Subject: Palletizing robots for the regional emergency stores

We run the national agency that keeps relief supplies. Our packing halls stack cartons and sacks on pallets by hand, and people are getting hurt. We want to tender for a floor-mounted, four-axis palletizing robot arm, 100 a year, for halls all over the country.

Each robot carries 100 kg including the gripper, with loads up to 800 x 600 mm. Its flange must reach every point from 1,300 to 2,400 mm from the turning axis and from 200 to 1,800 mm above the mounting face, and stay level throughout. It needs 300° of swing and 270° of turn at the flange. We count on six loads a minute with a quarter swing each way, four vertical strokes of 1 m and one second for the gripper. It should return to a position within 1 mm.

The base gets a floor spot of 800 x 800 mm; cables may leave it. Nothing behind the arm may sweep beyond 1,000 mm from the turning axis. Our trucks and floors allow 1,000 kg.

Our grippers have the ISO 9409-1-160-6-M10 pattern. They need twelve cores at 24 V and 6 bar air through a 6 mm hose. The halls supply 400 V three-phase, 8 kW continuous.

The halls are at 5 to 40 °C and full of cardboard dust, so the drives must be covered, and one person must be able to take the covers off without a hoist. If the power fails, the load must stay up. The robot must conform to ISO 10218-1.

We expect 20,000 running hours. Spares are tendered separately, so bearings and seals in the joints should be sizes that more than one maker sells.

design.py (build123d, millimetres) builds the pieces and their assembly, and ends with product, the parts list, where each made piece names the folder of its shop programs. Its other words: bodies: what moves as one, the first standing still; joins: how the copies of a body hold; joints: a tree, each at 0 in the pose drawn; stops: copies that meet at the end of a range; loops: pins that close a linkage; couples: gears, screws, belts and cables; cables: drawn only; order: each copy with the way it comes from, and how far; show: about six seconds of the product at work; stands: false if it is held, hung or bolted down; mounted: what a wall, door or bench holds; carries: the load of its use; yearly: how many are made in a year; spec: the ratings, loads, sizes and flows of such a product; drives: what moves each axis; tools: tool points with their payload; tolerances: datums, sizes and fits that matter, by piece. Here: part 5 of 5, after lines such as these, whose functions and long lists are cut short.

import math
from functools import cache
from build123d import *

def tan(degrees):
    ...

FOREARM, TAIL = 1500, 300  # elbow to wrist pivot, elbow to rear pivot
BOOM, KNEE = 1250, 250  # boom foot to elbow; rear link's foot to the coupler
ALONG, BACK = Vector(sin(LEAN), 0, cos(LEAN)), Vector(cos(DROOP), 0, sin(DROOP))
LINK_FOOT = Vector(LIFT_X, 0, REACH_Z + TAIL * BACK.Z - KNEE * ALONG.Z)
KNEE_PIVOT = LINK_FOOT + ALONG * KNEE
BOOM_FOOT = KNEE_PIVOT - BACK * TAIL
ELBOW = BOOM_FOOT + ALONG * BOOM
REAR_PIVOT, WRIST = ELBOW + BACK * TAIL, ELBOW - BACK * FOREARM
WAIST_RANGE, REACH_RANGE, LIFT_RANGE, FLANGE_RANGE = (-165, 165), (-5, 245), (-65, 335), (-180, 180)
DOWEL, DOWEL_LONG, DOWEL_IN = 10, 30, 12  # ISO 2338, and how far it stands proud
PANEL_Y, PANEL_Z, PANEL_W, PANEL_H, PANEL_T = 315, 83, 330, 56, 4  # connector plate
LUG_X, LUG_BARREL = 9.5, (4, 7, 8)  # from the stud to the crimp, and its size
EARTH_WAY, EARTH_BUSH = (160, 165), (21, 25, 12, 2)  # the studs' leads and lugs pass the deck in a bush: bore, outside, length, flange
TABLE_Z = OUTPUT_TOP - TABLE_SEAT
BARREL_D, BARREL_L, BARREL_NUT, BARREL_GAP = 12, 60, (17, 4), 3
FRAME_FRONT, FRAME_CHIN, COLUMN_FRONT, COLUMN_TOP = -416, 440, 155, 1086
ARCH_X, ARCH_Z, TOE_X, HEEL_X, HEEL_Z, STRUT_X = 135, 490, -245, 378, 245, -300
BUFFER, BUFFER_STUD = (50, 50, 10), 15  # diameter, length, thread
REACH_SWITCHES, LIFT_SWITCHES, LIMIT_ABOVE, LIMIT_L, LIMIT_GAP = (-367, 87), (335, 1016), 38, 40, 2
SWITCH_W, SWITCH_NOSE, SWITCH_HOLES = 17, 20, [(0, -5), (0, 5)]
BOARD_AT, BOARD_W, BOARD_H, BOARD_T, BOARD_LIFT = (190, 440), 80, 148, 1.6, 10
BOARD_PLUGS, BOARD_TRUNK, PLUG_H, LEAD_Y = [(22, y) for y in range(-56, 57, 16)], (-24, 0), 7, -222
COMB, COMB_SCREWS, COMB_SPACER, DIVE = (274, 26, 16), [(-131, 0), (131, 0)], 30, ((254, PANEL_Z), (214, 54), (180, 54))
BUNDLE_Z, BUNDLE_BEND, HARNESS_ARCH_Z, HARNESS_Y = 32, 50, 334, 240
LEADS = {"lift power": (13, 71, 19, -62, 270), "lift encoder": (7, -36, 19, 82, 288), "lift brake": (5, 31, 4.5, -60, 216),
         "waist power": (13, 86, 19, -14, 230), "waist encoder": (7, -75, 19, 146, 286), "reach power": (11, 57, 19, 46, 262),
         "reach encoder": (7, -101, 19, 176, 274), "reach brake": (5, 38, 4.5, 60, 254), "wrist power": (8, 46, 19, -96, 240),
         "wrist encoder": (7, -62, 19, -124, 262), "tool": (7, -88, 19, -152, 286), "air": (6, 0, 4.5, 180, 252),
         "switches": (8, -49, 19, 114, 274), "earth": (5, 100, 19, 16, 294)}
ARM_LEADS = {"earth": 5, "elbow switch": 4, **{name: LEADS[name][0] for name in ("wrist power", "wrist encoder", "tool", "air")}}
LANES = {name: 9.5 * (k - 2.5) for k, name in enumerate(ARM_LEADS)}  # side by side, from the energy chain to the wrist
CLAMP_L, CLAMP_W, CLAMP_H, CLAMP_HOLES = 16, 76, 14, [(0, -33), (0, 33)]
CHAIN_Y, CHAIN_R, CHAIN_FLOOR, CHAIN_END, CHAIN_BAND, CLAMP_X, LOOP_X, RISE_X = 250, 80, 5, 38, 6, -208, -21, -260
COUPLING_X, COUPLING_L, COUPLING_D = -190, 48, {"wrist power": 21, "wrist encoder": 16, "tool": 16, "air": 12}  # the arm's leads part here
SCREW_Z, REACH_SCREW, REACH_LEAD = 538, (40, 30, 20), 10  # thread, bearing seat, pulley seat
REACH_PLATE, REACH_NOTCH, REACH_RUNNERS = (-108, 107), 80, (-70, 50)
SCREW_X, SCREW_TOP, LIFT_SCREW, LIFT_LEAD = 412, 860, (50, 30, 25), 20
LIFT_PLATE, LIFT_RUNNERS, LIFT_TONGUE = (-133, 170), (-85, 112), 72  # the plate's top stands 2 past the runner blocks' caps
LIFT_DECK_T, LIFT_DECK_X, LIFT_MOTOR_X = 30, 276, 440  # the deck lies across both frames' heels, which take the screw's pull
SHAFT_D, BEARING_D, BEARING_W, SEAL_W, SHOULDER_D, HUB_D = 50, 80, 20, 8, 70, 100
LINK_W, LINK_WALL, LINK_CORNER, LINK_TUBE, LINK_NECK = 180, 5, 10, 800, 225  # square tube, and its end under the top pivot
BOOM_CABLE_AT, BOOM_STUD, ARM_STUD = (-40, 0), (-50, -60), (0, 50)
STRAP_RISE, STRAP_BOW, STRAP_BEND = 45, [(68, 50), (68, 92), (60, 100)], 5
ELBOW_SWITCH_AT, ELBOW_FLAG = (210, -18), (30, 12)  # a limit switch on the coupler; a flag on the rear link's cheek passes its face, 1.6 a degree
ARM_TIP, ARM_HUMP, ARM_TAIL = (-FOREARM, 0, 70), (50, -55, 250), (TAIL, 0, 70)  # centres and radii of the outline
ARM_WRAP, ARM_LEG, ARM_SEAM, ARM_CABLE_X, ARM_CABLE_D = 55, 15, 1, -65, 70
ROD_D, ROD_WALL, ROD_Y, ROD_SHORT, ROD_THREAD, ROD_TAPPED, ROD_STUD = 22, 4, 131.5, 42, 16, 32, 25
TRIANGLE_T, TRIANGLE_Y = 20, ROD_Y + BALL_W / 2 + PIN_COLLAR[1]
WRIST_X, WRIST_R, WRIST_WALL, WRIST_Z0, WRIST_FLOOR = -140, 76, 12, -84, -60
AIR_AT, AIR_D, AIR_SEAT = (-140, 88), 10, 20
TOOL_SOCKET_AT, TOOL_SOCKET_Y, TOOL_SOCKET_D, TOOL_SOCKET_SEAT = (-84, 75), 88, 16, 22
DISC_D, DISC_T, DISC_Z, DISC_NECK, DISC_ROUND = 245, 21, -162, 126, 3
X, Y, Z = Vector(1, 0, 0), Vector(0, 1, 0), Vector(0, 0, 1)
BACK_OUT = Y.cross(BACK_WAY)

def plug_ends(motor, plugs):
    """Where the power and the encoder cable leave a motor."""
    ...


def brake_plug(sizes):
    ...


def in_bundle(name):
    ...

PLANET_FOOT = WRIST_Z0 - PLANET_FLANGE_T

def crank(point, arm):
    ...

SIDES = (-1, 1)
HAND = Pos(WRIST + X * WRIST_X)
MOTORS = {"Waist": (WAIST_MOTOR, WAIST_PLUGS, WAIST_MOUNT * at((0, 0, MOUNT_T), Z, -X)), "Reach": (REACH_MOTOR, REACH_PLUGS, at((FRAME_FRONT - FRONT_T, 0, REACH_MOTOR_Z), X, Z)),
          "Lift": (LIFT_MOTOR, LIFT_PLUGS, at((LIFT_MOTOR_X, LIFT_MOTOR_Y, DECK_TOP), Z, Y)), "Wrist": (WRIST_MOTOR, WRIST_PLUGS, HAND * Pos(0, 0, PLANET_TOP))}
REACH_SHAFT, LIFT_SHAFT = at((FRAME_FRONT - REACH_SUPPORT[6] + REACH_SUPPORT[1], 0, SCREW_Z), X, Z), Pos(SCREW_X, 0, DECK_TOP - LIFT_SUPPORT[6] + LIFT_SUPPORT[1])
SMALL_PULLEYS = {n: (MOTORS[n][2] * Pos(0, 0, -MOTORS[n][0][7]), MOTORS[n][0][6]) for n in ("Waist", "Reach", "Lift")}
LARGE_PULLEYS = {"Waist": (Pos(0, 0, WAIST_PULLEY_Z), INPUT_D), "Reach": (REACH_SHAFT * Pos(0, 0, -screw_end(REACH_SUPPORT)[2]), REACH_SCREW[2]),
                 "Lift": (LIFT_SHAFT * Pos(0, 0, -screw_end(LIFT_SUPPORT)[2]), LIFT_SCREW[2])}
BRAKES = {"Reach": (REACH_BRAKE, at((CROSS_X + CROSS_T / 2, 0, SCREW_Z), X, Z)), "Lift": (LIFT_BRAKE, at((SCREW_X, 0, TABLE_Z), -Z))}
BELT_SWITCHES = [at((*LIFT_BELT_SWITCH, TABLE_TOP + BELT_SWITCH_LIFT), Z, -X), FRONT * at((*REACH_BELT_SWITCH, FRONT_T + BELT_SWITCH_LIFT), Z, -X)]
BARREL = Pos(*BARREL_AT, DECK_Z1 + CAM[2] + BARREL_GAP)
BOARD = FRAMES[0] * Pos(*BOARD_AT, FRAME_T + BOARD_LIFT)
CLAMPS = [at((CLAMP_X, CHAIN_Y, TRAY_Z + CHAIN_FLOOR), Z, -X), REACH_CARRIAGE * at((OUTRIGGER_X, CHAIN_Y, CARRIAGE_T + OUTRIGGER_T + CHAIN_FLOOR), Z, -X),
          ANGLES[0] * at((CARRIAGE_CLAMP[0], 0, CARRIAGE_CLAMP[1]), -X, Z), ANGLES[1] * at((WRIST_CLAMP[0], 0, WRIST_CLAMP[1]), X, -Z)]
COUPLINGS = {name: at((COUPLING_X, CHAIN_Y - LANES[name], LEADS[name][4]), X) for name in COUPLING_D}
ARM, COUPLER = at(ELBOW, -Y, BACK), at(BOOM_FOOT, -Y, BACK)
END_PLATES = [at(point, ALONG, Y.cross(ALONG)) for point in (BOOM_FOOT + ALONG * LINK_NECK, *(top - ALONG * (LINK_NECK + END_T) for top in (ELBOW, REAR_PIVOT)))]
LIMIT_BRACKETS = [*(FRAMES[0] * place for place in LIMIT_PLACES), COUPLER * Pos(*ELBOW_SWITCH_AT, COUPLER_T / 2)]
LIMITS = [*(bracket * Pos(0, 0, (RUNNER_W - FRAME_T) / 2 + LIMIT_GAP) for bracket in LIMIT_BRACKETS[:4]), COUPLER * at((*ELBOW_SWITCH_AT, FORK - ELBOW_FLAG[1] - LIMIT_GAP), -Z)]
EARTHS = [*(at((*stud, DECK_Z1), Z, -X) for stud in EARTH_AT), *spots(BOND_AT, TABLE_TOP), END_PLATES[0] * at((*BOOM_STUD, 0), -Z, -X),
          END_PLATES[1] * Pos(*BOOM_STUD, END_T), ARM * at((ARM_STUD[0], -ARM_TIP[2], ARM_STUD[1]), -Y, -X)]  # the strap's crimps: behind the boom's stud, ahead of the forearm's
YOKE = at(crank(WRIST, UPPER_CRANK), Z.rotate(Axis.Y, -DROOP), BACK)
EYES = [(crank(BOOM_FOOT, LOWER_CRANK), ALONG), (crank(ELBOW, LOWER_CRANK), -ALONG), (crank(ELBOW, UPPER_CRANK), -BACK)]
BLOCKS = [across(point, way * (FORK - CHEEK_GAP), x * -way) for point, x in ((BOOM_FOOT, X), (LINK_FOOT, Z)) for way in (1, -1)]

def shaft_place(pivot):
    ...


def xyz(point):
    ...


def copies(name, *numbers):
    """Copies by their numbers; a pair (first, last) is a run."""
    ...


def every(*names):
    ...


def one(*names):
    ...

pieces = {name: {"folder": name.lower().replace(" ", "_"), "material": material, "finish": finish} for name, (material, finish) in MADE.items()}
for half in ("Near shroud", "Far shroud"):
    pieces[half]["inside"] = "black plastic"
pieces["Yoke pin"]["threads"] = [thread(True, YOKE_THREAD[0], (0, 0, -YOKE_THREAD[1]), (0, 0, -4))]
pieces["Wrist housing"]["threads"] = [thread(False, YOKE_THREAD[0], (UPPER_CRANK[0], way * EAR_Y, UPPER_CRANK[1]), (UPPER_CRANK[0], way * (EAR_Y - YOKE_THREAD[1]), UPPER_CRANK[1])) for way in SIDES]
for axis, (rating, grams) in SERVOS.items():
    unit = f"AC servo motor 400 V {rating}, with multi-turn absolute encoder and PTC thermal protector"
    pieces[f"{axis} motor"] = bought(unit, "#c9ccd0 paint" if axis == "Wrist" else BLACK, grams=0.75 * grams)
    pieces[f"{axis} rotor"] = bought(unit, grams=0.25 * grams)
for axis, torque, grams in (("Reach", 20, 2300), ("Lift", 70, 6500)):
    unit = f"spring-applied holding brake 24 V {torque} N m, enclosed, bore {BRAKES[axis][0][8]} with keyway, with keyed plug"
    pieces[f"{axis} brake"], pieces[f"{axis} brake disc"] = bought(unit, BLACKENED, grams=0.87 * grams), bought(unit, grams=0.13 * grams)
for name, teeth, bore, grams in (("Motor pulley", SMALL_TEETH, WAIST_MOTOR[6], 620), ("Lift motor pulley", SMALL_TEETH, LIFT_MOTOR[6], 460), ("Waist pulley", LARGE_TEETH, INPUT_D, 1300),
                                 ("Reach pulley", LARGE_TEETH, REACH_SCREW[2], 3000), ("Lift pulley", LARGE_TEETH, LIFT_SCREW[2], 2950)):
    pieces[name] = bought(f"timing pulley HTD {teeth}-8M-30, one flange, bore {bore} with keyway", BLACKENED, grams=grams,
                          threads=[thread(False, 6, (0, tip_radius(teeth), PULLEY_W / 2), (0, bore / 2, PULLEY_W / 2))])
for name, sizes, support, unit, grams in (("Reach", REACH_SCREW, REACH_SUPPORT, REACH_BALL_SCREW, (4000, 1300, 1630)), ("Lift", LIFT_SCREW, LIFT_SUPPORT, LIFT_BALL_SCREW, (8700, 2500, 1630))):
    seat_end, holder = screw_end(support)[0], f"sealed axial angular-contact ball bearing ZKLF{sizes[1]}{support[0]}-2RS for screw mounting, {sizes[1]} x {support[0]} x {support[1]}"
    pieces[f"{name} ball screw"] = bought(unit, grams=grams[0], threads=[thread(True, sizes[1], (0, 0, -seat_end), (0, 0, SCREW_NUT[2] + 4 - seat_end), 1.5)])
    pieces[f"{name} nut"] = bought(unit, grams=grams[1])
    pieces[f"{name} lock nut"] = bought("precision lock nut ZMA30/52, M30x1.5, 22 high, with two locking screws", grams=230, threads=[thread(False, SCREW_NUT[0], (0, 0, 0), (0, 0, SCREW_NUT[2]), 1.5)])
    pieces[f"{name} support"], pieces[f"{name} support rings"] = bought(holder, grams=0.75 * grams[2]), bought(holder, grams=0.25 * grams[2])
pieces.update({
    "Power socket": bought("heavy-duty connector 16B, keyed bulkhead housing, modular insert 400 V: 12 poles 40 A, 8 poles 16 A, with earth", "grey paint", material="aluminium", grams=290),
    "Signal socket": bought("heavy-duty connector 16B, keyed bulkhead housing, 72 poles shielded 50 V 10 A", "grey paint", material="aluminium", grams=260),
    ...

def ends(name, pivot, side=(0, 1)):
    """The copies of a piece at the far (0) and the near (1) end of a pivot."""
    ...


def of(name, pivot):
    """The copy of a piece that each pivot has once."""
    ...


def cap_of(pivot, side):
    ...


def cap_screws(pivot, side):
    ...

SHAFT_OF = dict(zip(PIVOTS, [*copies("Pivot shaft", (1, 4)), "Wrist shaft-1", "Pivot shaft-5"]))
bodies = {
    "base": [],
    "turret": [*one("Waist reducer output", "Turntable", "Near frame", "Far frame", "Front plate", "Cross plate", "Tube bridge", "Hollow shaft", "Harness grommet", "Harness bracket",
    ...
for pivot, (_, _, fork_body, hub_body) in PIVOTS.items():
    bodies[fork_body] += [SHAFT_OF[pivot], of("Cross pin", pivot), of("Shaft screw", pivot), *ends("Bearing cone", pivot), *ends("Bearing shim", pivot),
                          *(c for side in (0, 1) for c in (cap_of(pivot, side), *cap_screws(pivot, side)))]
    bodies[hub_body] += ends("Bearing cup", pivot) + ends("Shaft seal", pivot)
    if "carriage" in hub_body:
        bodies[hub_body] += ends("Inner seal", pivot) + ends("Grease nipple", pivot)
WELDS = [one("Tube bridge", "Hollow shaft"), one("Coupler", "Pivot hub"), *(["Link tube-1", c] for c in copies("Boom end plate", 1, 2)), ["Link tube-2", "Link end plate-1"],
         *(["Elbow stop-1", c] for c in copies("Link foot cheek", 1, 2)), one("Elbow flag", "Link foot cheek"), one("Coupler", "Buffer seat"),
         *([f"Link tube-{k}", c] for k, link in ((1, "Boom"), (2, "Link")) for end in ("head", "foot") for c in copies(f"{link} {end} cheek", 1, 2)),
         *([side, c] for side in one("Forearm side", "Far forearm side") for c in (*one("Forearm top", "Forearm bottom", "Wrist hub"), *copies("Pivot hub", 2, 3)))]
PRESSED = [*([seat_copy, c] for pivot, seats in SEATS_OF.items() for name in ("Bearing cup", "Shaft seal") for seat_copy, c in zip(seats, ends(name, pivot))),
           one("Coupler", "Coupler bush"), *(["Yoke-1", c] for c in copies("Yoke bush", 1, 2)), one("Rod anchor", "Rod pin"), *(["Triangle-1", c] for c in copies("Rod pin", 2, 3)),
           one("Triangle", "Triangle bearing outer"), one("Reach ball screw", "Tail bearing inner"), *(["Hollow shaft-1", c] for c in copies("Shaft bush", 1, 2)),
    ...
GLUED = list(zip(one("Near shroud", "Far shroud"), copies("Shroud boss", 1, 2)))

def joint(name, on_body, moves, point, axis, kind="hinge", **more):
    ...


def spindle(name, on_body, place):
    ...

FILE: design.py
joints = [
    joint("waist", "base", "turret", (0, 0, TABLE_Z), Z, range=WAIST_RANGE),  # the lug meets the stop pin just beyond the range
    # The two ranges are coupled in the far top corner: at lift -65 the reach ends at 206. The controller keeps the elbow under 134 degrees;
    # its switch trips at 135, and its buffer meets the stop at 136
    joint("reach", "turret", "reach carriage", BOOM_FOOT, -X, "slide", range=REACH_RANGE),
    # As the carriage rises, the wrist sinks five times as far, down to the level of the base's foot: that is for a robot on a plinth.
    # On the floor, the cell's own limit keeps the gripper above it
    joint("lift", "turret", "lift carriage", LINK_FOOT, Z, "slide", range=LIFT_RANGE),
    joint("boom foot", "reach carriage", "boom", BOOM_FOOT, Y), joint("link foot", "lift carriage", "rear link", LINK_FOOT, Y),
    joint("coupler", "boom", "coupler", BOOM_FOOT, Y), joint("elbow", "boom", "forearm", ELBOW, Y), joint("triangle", "boom", "triangle", ELBOW - Y * TRIANGLE_Y, Y),
    joint("lower rod", "reach carriage", "lower rod", EYES[0][0] - Y * ROD_Y, Y), joint("upper rod", "triangle", "upper rod", EYES[2][0] - Y * ROD_Y, Y),
    joint("wrist pivot", "forearm", "wrist", WRIST, Y), joint("flange", "wrist", "flange", HAND.position + Z * PLANET_FOOT, Z, range=FLANGE_RANGE),
    spindle("waist input", "turret", LARGE_PULLEYS["Waist"][0]), spindle("reach screw", "turret", REACH_SHAFT), spindle("lift screw", "turret", LIFT_SHAFT),
    *(spindle(f"{axis.lower()} rotor", "wrist" if axis == "Wrist" else "turret", place) for axis, (_, _, place) in MOTORS.items())]
loops = [{"between": pair, "at": xyz(point), "axis": xyz(Y)} for pair, point in (
    (["coupler", "rear link"], KNEE_PIVOT), (["forearm", "rear link"], REAR_PIVOT), (["lower rod", "triangle"], EYES[1][0] - Y * ROD_Y), (["upper rod", "wrist"], YOKE.position))]
couples = [
    {"follows": "waist input", "drive": "waist", "ratio": -81, "between": one("Waist reducer input", "Waist reducer output"), "unit": True},
    {"follows": "waist rotor", "drive": "waist input", "between": one("Motor pulley", "Waist pulley"), "belt": "Waist belt-1"},
    {"follows": "reach screw", "drive": "reach", "ratio": 360 / REACH_LEAD, "between": one("Reach ball screw", "Reach nut"), "unit": True},
    {"follows": "reach rotor", "drive": "reach screw", "between": ["Motor pulley-2", "Reach pulley-1"], "belt": "Slide belt-1"},
    {"follows": "lift screw", "drive": "lift", "ratio": -360 / LIFT_LEAD, "between": one("Lift ball screw", "Lift nut"), "unit": True},
    {"follows": "lift rotor", "drive": "lift screw", "between": one("Lift motor pulley", "Lift pulley"), "belt": "Slide belt-2"},
    {"follows": "wrist rotor", "drive": "flange", "ratio": 80, "between": one("Wrist reducer input", "Wrist reducer output"), "unit": True}]
# Loaded, at rest: reach 5.8 kN and lift 11.8 kN at most, or 9.2 and 38 N m on the screws' brakes of 20 and 70. With 5 m/s2 at the wrist: 16 and 20 kN.
# The waist turns 1280 kg m2 at most; the arm tilts its reducer with 5300 N m at rest and 9600 in motion, and its brake gives 4050 N m there.
drives = [
    {"joint": "waist", "by": one("Waist motor", "Waist rotor"), "rated": 2040, "peak": 4500, "speed": 110, "brake": True},  # 15.8 N m x 162 x 0.8
    {"joint": "reach", "by": one("Reach motor", "Reach rotor"), "rated": 10400, "peak": 20000, "speed": 250, "brake": True},  # 9.55 N m x 2 on a lead of 10, x 0.87
    {"joint": "lift", "by": one("Lift motor", "Lift rotor"), "rated": 15500, "peak": 30000, "speed": 300, "brake": True},  # 28.4 N m x 2 on a lead of 20, x 0.87
    {"joint": "flange", "by": one("Wrist motor", "Wrist rotor"), "rated": 160, "peak": 250, "speed": 200, "brake": True}]  # 2.39 N m x 80 x 0.85
# where each carriage meets its buffers, just past the controller's range and the switches
REACH_STOPS = (BOOM_FOOT.X + REACH_PLATE[1] - COLUMN_FRONT + BUFFER[1], BOOM_FOOT.X + REACH_PLATE[0] - FRAME_FRONT - BUFFER[1])
LIFT_STOPS = (HEEL_Z + LIFT_DECK_T + BUFFER[1] - LINK_FOOT.Z - LIFT_PLATE[0], COLUMN_TOP - BUFFER[1] - LINK_FOOT.Z - LIFT_PLATE[1])
stops = [{"joint": slide, "at": round(end, 2), "between": [f"{slide.capitalize()} carriage-1", f"Slide buffer-{k}"]}
         for slide, limits, buffers in (("reach", REACH_STOPS, (3, 1)), ("lift", LIFT_STOPS, (5, 7))) for end, k in zip(limits, buffers)]


def put(what, way=None, travel=0, **more):
    return {"put": [what] if isinstance(what, str) else what, **({"from": xyz(way), "travel": travel} if way else {}), **more}


def lead(what, *path):
    return put(what, path=[xyz(move) for move in path])


def group(name, *steps):
    return {"group": name, "steps": list(steps)}


def bearings(pivot, side):
    way = Y * (1 - 2 * side)
    return [put(ends("Bearing cup", pivot, [side]) + ends("Bearing cone", pivot, [side]), way, 40), put(ends("Shaft seal", pivot, [side]), way, 20)]


def pin(pivot):
    """The shaft, pinned in its cap, goes through from the near side; a shim, the end cap and its screw close the far side."""
    far_shim, near_shim = ends("Bearing shim", pivot)
    return [group(f"{pivot} shaft", put(cap_of(pivot, 1)), put(SHAFT_OF[pivot], Y, 40), put(of("Cross pin", pivot), Plane(shaft_place(pivot)).y_dir, 70), put(near_shim, Y, 200)),
            put(f"@{pivot} shaft", -Y, 240), put(cap_screws(pivot, 1), -Y, 25),
            put(far_shim, Y, 40), put(cap_of(pivot, 0), Y, 40), put(of("Shaft screw", pivot), Y, 30), put(cap_screws(pivot, 0), Y, 25)]


def with_pulley(from_below, pulley_copy, screw_copy, place):
    plane = Plane(place)
    return [put(pulley_copy, -plane.z_dir if from_below else plane.z_dir, 90), put(screw_copy, plane.y_dir, 70)]


def link(name, tube, *plates):
    return [put(tube), *(put(plate, way, 20) for plate, way in zip(plates, (ALONG, -ALONG))), *(put(f"{name} {end} cheek-{k}", Y * way, 30) for end in ("foot", "head") for k, way in zip((1, 2), SIDES))]


def block(k, pivot):
    plane = Plane(BLOCKS[k - 1])
    return group(f"block {k}", put(f"Pivot block-{k}"), *bearings(pivot, (k - 1) % 2), put(f"Inner seal-{k}", -plane.z_dir, 20), put(f"Grease nipple-{k}", plane.y_dir, 15))


def earth(*numbers):
    return [put(f"{name}-{k}", Plane(EARTHS[k - 1]).z_dir, 20) for k in numbers for name in ("Earth lug", "Earth stud screw")]


def limit(k, switch):
    """A limit switch goes into its bracket on the bench, and the bracket onto its face."""
    out, pair = Plane(LIMIT_BRACKETS[k - 1]).z_dir, (2 * k - 1, 2 * k)
    return [group(f"limit {k}", put(f"Switch bracket-{k}"), put(switch, out, 50), put(f"Switch nut-{pair[0]}", -out, 25), put(f"Switch nut-{pair[1]}", out, 35)),
            put(f"@limit {k}", out, 50), put(copies("Switch washer", *pair), out, 10), put(copies("Switch bracket screw", *pair), out, 20)]


def clamp(k, *nuts):
    way = Plane(CLAMPS[k - 1]).z_dir
    return [put(f"Cable clamp-{k}", way, 30), put(copies("Clamp screw", 2 * k - 1, 2 * k), way, 30), *(put(nut, -way, 12) for nut in copies("Clamp nut", *nuts))]


order = [
    group("frame", put("Turntable-1"), put(copies("Heavy dowel", (1, 4)), Z, 30), put(one("Near frame", "Far frame"), Z, 30), put(every("Frame screw"), -Z, 60),
          put(copies("Heavy dowel", 5, 6), -Z, 30), put("Stop lug-1", -Z, 30), put(every("Lug screw"), Z, 60),
          put("Front plate-1", -X, 30), put(copies("Dowel", 17, 18), -X, 50), put(every("Front plate screw"), -X, 60), put(copies("Shroud spacer", (1, 4)), -Z, 20)),
    put("Base-1"), put("Earth bush-1", Z, 40), *earth(1, 2),
    put(one("Waist reducer case", "Waist reducer output", "Waist reducer input"), Z, 80), put(every("Reducer screw"), Z, 90),
    group("slider", put("Stop slider-1"), put("Stop pin-1", Z, 70)), put("@slider", Z, 110), put(copies("Waist buffer", 1, 2), Z, 110), put("Stop cover-1", Z, 70), put(every("Stop cover screw"), Z, 50),
    put("Dowel-19", Z, 30), put("Waist cam-1", Z, 40), put(every("Cam screw"), Z, 90),
    put("@frame", Z, 120), put(every("Output screw"), Z, 60), *earth(3, 4), put("Waist switch-1", Z, 40), put("Waist switch nut-1", Z, 40),
    *with_pulley(False, "Waist pulley-1", "Set screw-4", LARGE_PULLEYS["Waist"][0]),
    put("Waist belt-1", in_place="threaded"),  # each belt is laid slack round its large pulley; the motor then slides into it, and tensions it in the slots
    put(copies("Post", 1, 2), Z, 900), put(copies("Post", (3, 6)), -Y, 200), put("Motor plate-1", -Y, 200), put(copies("Washer", (1, 4)), Z, 20), put(every("Waist mount screw"), Z, 120),
    group("hollow shaft", put("Hollow shaft-1"), put("Tube bridge-1", Z, 30), put("Shaft bush-1", -Z, 30), put("Shaft bush-2", Z, 30)), put("@hollow shaft", Z, 1000), put(every("Bridge screw"), Z, 120),
    put(copies("Reach rail", 1, 2), Z, 40), put(copies("Rail screw", (1, 14)), Z, 50), put(copies("Lift rail", 1, 2), X, 40), put(copies("Rail screw", (15, 34)), X, 50),
    # reach drive
    put("Motor plate-2", -X, 30), put(copies("Washer", (5, 8)), -X, 20), put(every("Reach mount screw"), -X, 50),
    group("reach screw", put(one("Reach ball screw", "Reach nut")), put("Nut housing-1", X, 200), put(every("Nut screw"), -X, 40), put(one("Tail bearing inner", "Tail bearing outer"), X, 60), put("Reach key-2", Z, 20)),
    put(one("Reach support", "Reach support rings"), X, 40), put(every("Reach support screw"), X, 60), lead("@reach screw", X * 125, Z * 600), put("Reach lock nut-1", -X, 80),
    lead("Cross plate-1", X * 70, Z * 600), put(copies("Cross shim", (1, 4)), X, 30),
    put(copies("Cross plate screw", 1, 2), -Y, 60), put(copies("Cross plate screw", 3, 4), Y, 60),
    put(one("Reach brake", "Reach brake disc"), X, 50), put(every("Reach brake screw"), X, 70),
    put("Reach key-1", Z, 20), *with_pulley(True, "Reach pulley-1", "Set screw-5", LARGE_PULLEYS["Reach"][0]), put("Slide belt-1", in_place="threaded"),
    group("reach motor", put(one("Reach motor", "Reach rotor")), *with_pulley(True, "Motor pulley-2", "Set screw-2", SMALL_PULLEYS["Reach"][0])),
    lead("@reach motor", X * 350, Y * 400), put(copies("Motor screw", (5, 8)), X, 260),
    group("waist motor", put(one("Waist motor", "Waist rotor")), *with_pulley(True, "Motor pulley-1", "Set screw-1", SMALL_PULLEYS["Waist"][0])),
    put("@waist motor", Z, 500), put(copies("Motor screw", (1, 4)), Z, 300),
    put(copies("Slide buffer", 1, 2), X, 20), put(copies("Slide buffer", 3, 4), -X, 20),
    put(copies("Runner", 3, 4), -X, 600), put(copies("Runner", 1, 2), -X, 600),
    block(1, "boom foot"), block(2, "boom foot"),
    group("reach carriage", put("Reach carriage-1"), put(copies("Dowel", (1, 6)), Z, 30), put(copies("Dowel", 7, 8), -Z, 30), put("@block 1", Z, 30), put("@block 2", Z, 30), put(copies("Block screw", (1, 4)), -Z, 50)),
    put("@reach carriage", Z, 600), put(copies("Runner screw", (1, 16)), Z, 40), put(every("Housing screw"), Z, 50),
    group("carriage bracket", put("Carriage bracket-1"), *clamp(3, 3, 4)), put("@carriage bracket", Z, 200), put(every("Carriage bracket screw"), Z, 20),
    # lift drive
    group("lift screw", put(one("Lift ball screw", "Lift nut")), put("Nut bracket-1", -Z, 460), put(every("Lift nut screw"), Z, 50),
          group("deck", put("Lift deck-1"), put(copies("Dowel", 15, 16), -Z, 30), put(one("Lift support", "Lift support rings"), Z, 30), put(every("Lift support screw"), Z, 60)),
          put("@deck", -Z, 160), put("Lift lock nut-1", -Z, 110), put(copies("Lift key", 1, 2), X, 20),
          *with_pulley(True, "Lift pulley-1", "Set screw-6", LARGE_PULLEYS["Lift"][0]), put(copies("Slide buffer", 5, 6), Z, 20)),
    put("@lift screw", Z, 1000), put(every("Deck screw"), Z, 130),
    put("Slide belt-2", in_place="threaded"),  # from below, through the brake's seat in the turntable
    put(one("Lift brake", "Lift brake disc"), -Z, 50), put(every("Lift brake screw"), -Z, 45),
    put(copies("Runner", 5, 6), Z, 800), put(copies("Runner", 7, 8), Z, 800),
    put("Lift carriage-1", Z, 800), put(copies("Runner screw", (17, 32)), X, 50), put(copies("Dowel", (9, 14)), X, 50), put(every("Bracket screw"), X, 60),
    group("lift motor", put(one("Lift motor", "Lift rotor")), *with_pulley(True, "Lift motor pulley-1", "Set screw-3", SMALL_PULLEYS["Lift"][0])),
    put("@lift motor", Z, 900), put(every("Lift motor screw"), Z, 270), put(copies("Washer", (9, 12)), -Z, 25), put(copies("Lift motor nut", (1, 4)), -Z, 25),
    # links
    group("coupler", put("Coupler-1"), put("Pivot hub-1", Y, 120), put("Buffer seat-1", BACK.cross(Y), 80), put("Coupler bush-1", -Y, 40), *bearings("knee", 0), *bearings("knee", 1),
          put("Elbow buffer-1", BACK.cross(Y), 60), *limit(5, "Elbow switch-1")),
    block(3, "link foot"), block(4, "link foot"),
    group("rear link", *link("Link", "Link tube-2", "Link end plate-1"), put("Elbow flag-1", Y, 30), put("Elbow stop-1", -BACK, 150), put("@coupler", -BACK, 200), *pin("knee"),
          put("@block 3", X, 200), put("@block 4", X, 200), *pin("link foot")),
    lead("@rear link", -X * (DOWEL_IN + 3), Z * 1000), put(copies("Block screw", (5, 8)), X, 50),
    group("boom", *link("Boom", "Link tube-1", "Boom end plate-2", "Boom end plate-1"), put("Arm grommet-1", -ALONG, 20), put("Cable grommet-1", ALONG, 20), *earth(5, 6),
          put("Strap sleeve-1", ALONG, 20)),
    put("@boom", ALONG, 1400), *pin("boom foot"),
    group("lower rod", put("Lower rod-1"), *(step for name, way in (("Foot rod", -ALONG), ("Rod", ALONG)) for step in (
        group(f"{name} eye", put(one(f"{name} end", f"{name} end ball")), put(f"{name} nut-1", -way, 50)), put(f"@{name} eye", way, 40))),
        group("anchor", put("Rod anchor-1"), put("Rod pin-1", Y, 30)), put("@anchor", -Y, 40), put("E-clip-1", Z, 30)),
    put("@lower rod", Z, 1400), put(every("Anchor screw"), Z, 60),
    group("forearm", put("Far forearm side-1"), put(one("Forearm top", "Forearm bottom"), -Y, 30), put("Forearm side-1", -Y, 30), put([*copies("Pivot hub", 2, 3), "Wrist hub-1"], -Y, 200), put("Arm grommet-2", -Z, 20), *earth(7),
          put("Strap sleeve-2", Plane(EARTHS[6]).z_dir, 20),
          *(step for pivot in ("rear pivot", "elbow", "wrist pivot") for side in (0, 1) for step in bearings(pivot, side))),
    put("@forearm", Z, 300), *pin("elbow"), *pin("rear pivot"),
    # wrist and levelling
    group("upper rod", put("Yoke-1"), put("Yoke bush-1", -Y, 30), put("Yoke bush-2", Y, 30), put("Rod stud-1", BACK, 40), put("Upper rod-1", BACK, 40),
          group("upper eye", put(["Rod end-2", "Rod end ball-2"]), put("Rod nut-2", -BACK, 50)), put("@upper eye", BACK, 40)),
    group("wrist", put("Wrist housing-1"), put(["Air fitting-2", "Tool socket-1"], Y, 20), put(one("Wrist reducer case", "Wrist reducer output", "Wrist reducer input"), -Z, 90), put(every("Planetary screw"), -Z, 40),
          put("Tool flange-1", -Z, 20), put(every("Flange screw"), -Z, 80), put(one("Wrist motor", "Wrist rotor"), Z, 250),
          group("wrist bracket", put("Wrist bracket-1"), *clamp(4, 5, 6)), lead("@wrist bracket", X * 25, Z * 200), put(every("Wrist motor screw"), Z, 200),
          put("@upper rod", Z, 100), put("Yoke pin-1", -Y, 50), put("Yoke pin-2", Y, 50)),
    put("@wrist", -BACK, 200), *pin("wrist pivot"),
    group("triangle", put("Triangle-1"), put(copies("Rod pin", 2, 3), Y, 30), put(one("Triangle bearing inner", "Triangle bearing outer"), -Y, 30)),
    put("@triangle", -Y, 60), put("Lock nut-1", -Y, 20), put("Triangle cover-1", -Y, 20), put(every("Cover screw"), -Y, 30), put(copies("E-clip", 2, 3), Z, 60),
    # switches, harness and shroud
    *(step for k in range(1, 5) for step in limit(k, f"Proximity switch-{k}")), put(copies("Board spacer", (1, 4)), -Y, 20), put("Switch board-1", -Y, 20), put(every("Board screw"), -Y, 20),
    *(step for k, way in ((1, Z), (2, -X)) for step in (
        put(copies("Switch spacer", 2 * k - 1, 2 * k), way, 20), put(f"Belt switch-{k}", way, 30), put(copies("Switch screw", 2 * k - 1, 2 * k), way, 30))),
    group("tray", put("Cable tray-1"), put("Chain end-1", Z, 30), *clamp(1, 1, 2)), put("@tray", Y, 150),
    group("harness bracket", put("Harness bracket-1"), put("Harness grommet-1", Z, 20)), put("@harness bracket", Y, 100), put(every("Tray screw"), Y, 30),
    put(one("Power coupling", "Encoder coupling", "Tool coupling", "Air coupling"), -X, 60),
    group("outrigger", put("Outrigger-1"), put("Chain end-2", Z, 30), *clamp(2)), put("@outrigger", Z, 100), put(every("Outrigger screw"), Z, 30),
    group("connectors", put("Connector plate-1"), put(one("Power socket", "Signal socket", "Air fitting"), Y, 20), put("Air nut-1", -Y, 20), put(every("Socket screw"), Y, 40),
          put(copies("Clamp spacer", 1, 2), -Y, 20), put("Base clamp-1", -Y, 20), put(every("Base clamp screw"), -Y, 30)),
    put("@connectors", Y, 100), put(every("Panel screw"), Y, 30),
    *(step for k in (1, 2) for step in (group(f"stop {k}", put(f"Stop plate-{k}"), put(f"Slide buffer-{k + 6}", -Z, 20)), put(f"@stop {k}", Z, 60),
                                        put(f"Shroud stay-{k}", Z, 60))),
    put(every("Stop screw"), Z, 100),
    *(step for half, way, k, n in (("Near", -1, 0, 1), ("Far", 1, 3, 2)) for step in (
        group(f"boss {n}", put(f"Shroud boss-{n}"), put(f"Boss insert-{n}", X, 20)), put(f"@boss {n}", -X, 30), put(f"Boss screw-{n}", X, 50),
        group(f"{half} shroud", put(f"{half} shroud-1"), put(copies("Shroud grommet", (k + 1, k + 2)), -Z, 15), put(f"Shroud grommet-{k + 3}", BACK_OUT, 15),
              put(copies("Grommet ring", (k + 1, k + 2)), Z, 10), put(f"Grommet ring-{k + 3}", -BACK_OUT, 10),
              put(copies("Grommet ferrule", (k + 1, k + 2)), -Z, 15)),
        put(f"@{half} shroud", Y * way, 500), put(f"Grommet ferrule-{k + 3}", BACK_OUT, 15),
        put(copies("Shroud screw", (k + 1, k + 2)), -Z, 25), put(f"Shroud screw-{k + 3}", BACK_OUT, 30)))]


def course(body, d, *corners, bend=3.2):
    """Points and directions of a lead that runs straight from corner to corner, and bends round each at so many diameters."""
    corners = [Vector(c) for c in corners]
    ways = [(b - a).normalized() for a, b in zip(corners, corners[1:])]
    points = [(corners[0], ways[0])]
    for corner, before, after in zip(corners[1:], ways, ways[1:]):
        cut = bend * d * tan(before.get_angle(after) / 2)
        points += [(corner - before * cut, before), (corner + after * cut, after)]
    points.append((corners[-1], ways[-1]))
    return [[body, xyz(p), xyz(way)] for k, (p, way) in enumerate(points) if not k or (p - points[k - 1][0]).length > 3]


def from_socket(name):
    x = LEADS[name][1]
    return [(x, PANEL_Y - (4 if x else 6), PANEL_Z), *((x, y, z) for y, z in DIVE)]


def from_deck(k):
    """From an earth stud on the deck, down through the bush."""
    x, y = EARTH_WAY[0] - 3, EARTH_WAY[1] + 7 * (k - 1.5)
    start = (EARTHS[k - 1] * Pos(LUG_X + LUG_BARREL[0] / 2, 0, 5.5)).position
    return [start, (x, y, start.Z), (x, y, BUNDLE_Z - 12)]


def riser(name, *onward, start=None):
    """From its socket through the base's clamp, under the deck, up the hollow shaft, over the arch and down through the turret's grommet."""
    (d, *_, leave_z), (x, y), half = LEADS[name], in_bundle(name), HARNESS_Y / 2
    start = start or from_socket(name)
    return (course("base", d, *start, (x, BUNDLE_BEND + 25, BUNDLE_Z + y), (x, BUNDLE_BEND, BUNDLE_Z + y))
            + [["base", xyz((x, y, BUNDLE_Z + BUNDLE_BEND)), xyz(Z)], ["turret", xyz((x, y, HARNESS_ARCH_Z)), xyz(Z)], ["turret", xyz((x, half, HARNESS_ARCH_Z + half - y)), xyz(Y)]]
            + course("turret", d, (x, HARNESS_Y - y, HARNESS_ARCH_Z), (x, HARNESS_Y - y, leave_z), *onward))


def plug(axis, k, run):
    """The last straight of a motor's power (0) or encoder (1) lead."""
    motor, plugs, place = MOTORS[axis]
    return [(place * Pos(plug_ends(motor, plugs)[k] + Vector(plugs[2]) * s)).position for s in (run, 0)]


def to_brake(axis, run):
    sizes, place = BRAKES[axis]
    return [(place * Pos(brake_plug(sizes) - Y * s)).position for s in (run, 0)]


def from_lug(k, run=25):
    return [(EARTHS[k - 1] * Pos(LUG_X, 0, LUG_BARREL[2] + s)).position for s in (0, run)]


def to_board(k, *between):
    end = (BOARD * Pos(*BOARD_PLUGS[k], BOARD_T + PLUG_H)).position
    return [*between, (end.X, LEAD_Y, end.Z), end]


def from_barrel(k, run):
    return [(LIMITS[k] * Pos(0, 0, LIMIT_L + s)).position for s in (0, run)]


def from_belt_switch(k):
    return [(BELT_SWITCHES[k] * Pos(10, 0, SWITCH_W + s)).position for s in (0, 22)]


def to_coupling(name):
    end = (COUPLINGS[name] * Pos(0, 0, COUPLING_L - 18)).position
    return riser(name, end + X * 70, end)


def chain_loop(y):
    """The energy chain's bend."""
    return [[body, xyz((LOOP_X, y, clamp.position.Z + CLAMP_H / 2)), xyz(X * way)] for body, clamp, way in zip(("turret", "reach carriage"), CLAMPS, (1, -1))]


def to_boom(name, *start):
    """Up to the tray, through the energy chain, across the reach carriage and up through its clamp."""
    d, side, y = ARM_LEADS[name], LANES[name], CHAIN_Y - LANES[name]
    low, high, foot = ((clamp * Pos(0, side, CLAMP_H / 2)).position for clamp in CLAMPS[:3])
    cross_x = foot.X - 63 + side
    return (course("turret", d, *start, (RISE_X, y, Vector(start[-1]).Z), (RISE_X, y, low.Z), low) + chain_loop(y)
            + course("reach carriage", d, high, (cross_x, y, high.Z), (cross_x, side, high.Z), (foot.X, side, high.Z), foot + Z * CLAMP_L))


# along the boom, and ahead of its middle: a bow under its foot, and waves inside that give the elbow 100 of slack
BOOM_WAVE = [(100, 75), (190, 40), (290, 40), (420, -65), (560, 65), (700, -65), (840, 40), (BOOM - LINK_NECK + 10, 40)]
ARM_WAVE = [(ARM_CABLE_X, -ARM_TIP[2] - 12), (ARM_CABLE_X, 10), (-250, 10), (-450, 110), (-650, -45), (-850, 75), (-1050, -45), (-1220, 50)]
UNDER_HUB = HUB_D / 2 + 7.5
COUPLER_LEAD = [(40, 48), (110, -54), (ELBOW_SWITCH_AT[0], -54)]  # along the coupler's near face, from a bow over its eye

def to_wrist(name, *last):
    """From its coupling up the boom, along the forearm, under the wrist's hub and up through the wrist's clamp."""
    d, side, ahead = ARM_LEADS[name], LANES[name], ALONG.cross(Y)
    arm = [(ARM * Pos(x, y, -side)).position for x, y in (*ARM_WAVE, (100 - FOREARM, -UNDER_HUB), (-FOREARM, -UNDER_HUB))]
    leaves, held = ARM * Pos(-FOREARM, 0, -side) * Rot(0, 0, -ARM_WRAP) * Pos(0, -UNDER_HUB), (CLAMPS[3] * Pos(CLAMP_L / 2, side, CLAMP_H / 2)).position
    return (to_boom(name, (COUPLINGS[name] * Pos(0, 0, 18)).position) + course("boom", d, *(BOOM_FOOT + ALONG * s + ahead * off + Y * side for s, off in BOOM_WAVE))
            + course("forearm", d, *arm) + [["forearm", xyz(leaves.position), xyz(-Plane(leaves).x_dir)]]
            + [["wrist", xyz(WRIST + Vector(-62, side, -14)), [-0.5, 0, 0.87]]] + course("wrist", d, held, held + Z * 22, *last))


TRUNK = (BOARD * Pos(*BOARD_TRUNK, BOARD_T + PLUG_H)).position
AIR_END, TOOL_END = crank(WRIST, AIR_AT) + Y * (WRIST_R - 11), crank(WRIST, TOOL_SOCKET_AT) + Y * (TOOL_SOCKET_Y - 10)
BARREL_END, ELBOW_END = (BARREL * Pos(0, 0, BARREL_L)).position, from_barrel(4, 14)
# The cabinet is left out; all leads end at the base's two sockets. They are robot cables, rated for 360 degrees of twist a metre and for the chain's radius.
# Rails: 400 V three-phase from the cabinet's 32 A breaker and contactor to four servo drivers; 24 V 5 A for the brakes; 24 V 0.5 A for the switch board;
# 24 V 1.5 A for the tool; 5 V 0.3 A from each driver for its encoder.
# Waist motor: driver 5 kW, 32 A peak, lead 4 x 4 + brake 2 x 1. Wrist motor: driver 0.75 kW, 8 A peak, lead 4 x 0.75 + brake 2 x 0.34.
# Lift motor: driver 5 kW, 40 A peak, lead 4 x 4. Reach motor: driver 3 kW, 24 A peak, lead 4 x 2.5. Their screws' brakes: a lead of 2 x 0.75 each.
# The twelve phases take the power socket's poles of 40 A, the eight brake cores those of 16 A.
# Each brake has its driver's brake output; each encoder and thermistor a shielded lead of three pairs to its driver.
# Eight switches (waist, elbow, both ends of both slides, both slides' belts) plug into the switch board, whose lead of 12 x 0.34 goes to the controller's inputs.
# The two-channel stop circuit (stop buttons, fence gate), or any of these eight, opens the contactor and the drivers' STO, and the brakes drop. There is no fan.
# Tool: a lead of 12 x 0.25 brings 24 V, four valve outputs and six sensor inputs to the socket on the wrist; air, 6 bar, runs to the union beside it.
# Earth, 6 mm2: from the power socket to the base, on to the turntable, through the chain to the boom, and by a strap to the forearm; each motor has its own earth core.
# In boom and forearm the leads share a braided sleeve, which is left off
COURSES = {
    "lift power": riser("lift power", (130, 280, 270), (250, 280, 270), *plug("Lift", 0, 80)),
    "lift encoder": riser("lift encoder", (50, 200, 288), (235, 215, 288), *plug("Lift", 1, 120)),
    "lift brake": riser("lift brake", (330, 240, 216), (375, 232, 195), (375, 232, 150), *to_brake("Lift", 40)),
    "waist power": riser("waist power", (-81, 110, 232), *plug("Waist", 0, 320)),
    "waist encoder": riser("waist encoder", (-50, 165, 286), (-55, 140, 400), *plug("Waist", 1, 290)),
    "reach power": riser("reach power", (0, 150, 262), (-20, 90, 310), (-130, 50, 320), *plug("Reach", 0, 130)),
    "reach encoder": riser("reach encoder", (-110, 150, 274), (-200, 60, 300), *plug("Reach", 1, 35)),
    "reach brake": riser("reach brake", (57, 150, 254), *to_brake("Reach", 55)),
    "switches": riser("switches", (40, 130, 290), (100, 60, 315), (100, -250, 315), (TRUNK.X, -250, TRUNK.Z), TRUNK),
    **{f"coupled {name}": to_coupling(name) for name in COUPLINGS},
    **{name: to_wrist(name, *plug("Wrist", k, 8)) for k, name in enumerate(("wrist power", "wrist encoder"))},
    "tool": to_wrist("tool", (TOOL_END.X, LANES["tool"], TOOL_END.Z), TOOL_END),
    "air": to_wrist("air", AIR_END + Vector(36, -19, -10), AIR_END - Y * 20.5, AIR_END)}
COLOURS = {"power": "#e06a10 plastic", "encoder": "#2c8a3c plastic", "air": "#2a6fd0 plastic", "switches": "grey plastic", "brake": "grey plastic", "tool": "black rubber"}
BONDS = [course("base", 5, *from_socket("earth")[:3], (LEADS["earth"][1], 130, BUNDLE_Z - 12), *from_deck(1)[::-1]),
         riser("earth", *from_lug(3, 90)[::-1], start=[*from_deck(2), (70, 190, BUNDLE_Z - 12)]),
         to_boom("earth", *from_lug(4, 22)) + course("boom", 5, *from_lug(5)[::-1]),
         course("boom", 5, *from_lug(6, STRAP_RISE), *((END_PLATES[1] * Pos(x, BOOM_STUD[1], z)).position for x, z in STRAP_BOW), bend=STRAP_BEND)
         + course("forearm", 5, *from_lug(7, 18)[::-1])]
SWITCH_LEADS = [*(course("turret", 4, *corners) for corners in (
                    [*from_barrel(0, 36), *to_board(6, (-100, LEAD_Y - 56, 585), (250, LEAD_Y - 56, 585), (250, LEAD_Y, 480))],
                    [*from_barrel(1, 18), *to_board(7, (150, LEAD_Y - 38, 560), (170, LEAD_Y, 520))],
                    [*from_barrel(2, 18), *to_board(1, (283, LEAD_Y - 38, 385), (250, LEAD_Y, 400))],
                    [*from_barrel(3, 18), *to_board(4, (283, LEAD_Y - 38, 520), (283, LEAD_Y, 448))],
                    [*from_belt_switch(0), *to_board(3, (480, LEAD_Y, 252), (320, LEAD_Y, 252), (320, LEAD_Y, 432))],
                    [*from_belt_switch(1), *to_board(2, (-500, LEAD_Y, 460), (-200, LEAD_Y, 380), (-150, -130, 340), (120, -130, 340), (120, -236, 300), (305, -236, 300), (305, LEAD_Y, 416))],
                    [BARREL_END, BARREL_END + Z * 25, *to_board(0, (124, -135, 248), (124, LEAD_Y, 248), (190, LEAD_Y, 300))])),
                to_boom("elbow switch", *to_board(5, (-170, CHAIN_Y - LANES["elbow switch"], 465), (-170, LEAD_Y - 68, 465), (-100, LEAD_Y - 68, 595), (265, LEAD_Y - 68, 595), (265, LEAD_Y, 464))[::-1])
                + course("coupler", 4, *((COUPLER * Pos(x, y, -ELBOW_END[1].Y)).position for x, y in COUPLER_LEAD), *ELBOW_END[::-1])]
CHAIN = [[["turret", xyz((CLAMPS[0] * Pos(-CHAIN_END, y, CLAMP_H / 2)).position), xyz(X)], *chain_loop(CHAIN_Y - y),
          ["reach carriage", xyz((CLAMPS[1] * Pos(-CHAIN_END, y, CLAMP_H / 2)).position), xyz(-X)]] for _, y in CLAMP_HOLES]
cables = [*({"d": LEADS[name.removeprefix("coupled ")][0], "finish": COLOURS[name.split()[-1]], "through": through} for name, through in COURSES.items()),
          *({"d": d, "finish": finish, "through": through} for d, finish, leads in ((5, "green-yellow plastic", BONDS), (4, "black rubber", SWITCH_LEADS), (CHAIN_BAND, "black plastic", CHAIN))
            for through in leads)]


# Pieces that two dowels set to each other are drilled 0.3 under, screwed together and squared. Then the reamer goes through both at once,
# and the pieces are marked and stay a set
REAMED_TOGETHER = [*([plate, frame] for plate in ("Turntable", "Lift deck", "Front plate") for frame in ("Near frame", "Far frame")), ["Turntable", "Stop lug"],
                   *(["Reach carriage", piece] for piece in ("Pivot block", "Nut housing", "Rod anchor")), *(["Lift carriage", piece] for piece in ("Pivot block", "Nut bracket"))]

product = {
    "name": "Four-axis palletizing robot, 100 kg", "yearly": 100, "pieces": pieces, "bodies": bodies,
    "joins": [*([*pair, "weld"] for pair in WELDS), *([*pair, "press"] for pair in PRESSED), *([*pair, "glue"] for pair in GLUED)],
    "joints": joints, "loops": loops, "couples": couples, "drives": drives, "stops": stops, "cables": cables, "order": order,
    "tolerances": {"together": REAMED_TOGETHER},
    "tools": [{"on": "Tool flange-1", "at": xyz(HAND.position + Z * DISC_Z), "payload_kg": 100}],
    "carries": [{"on": ["Tool flange-1"], "newtons": 1000}],
    "show": [{"move": {"reach": 90, "lift": 190}, "seconds": 1.2}, {"move": {"reach": 60, "lift": 60}, "seconds": 0.8},
             {"move": {"waist": 110, "reach": 200, "lift": 100, "flange": 180}, "seconds": 1.7}, {"move": {"lift": 290}, "seconds": 1},
             {"move": {"reach": 120, "lift": 90}, "seconds": 1}, {"move": {"waist": 0, "reach": 0, "lift": 0, "flange": 0}, "seconds": 1.7}],
    "stands": False, "mounted": ["Base-1"],  # on eight M20 floor anchors, inside a fence whose gate is in the stop circuit
    "spec": {"grams": 800000, "volts": 400, "watts": 8000, "mates": [["Tool flange-1", "PCD 160"]]}}
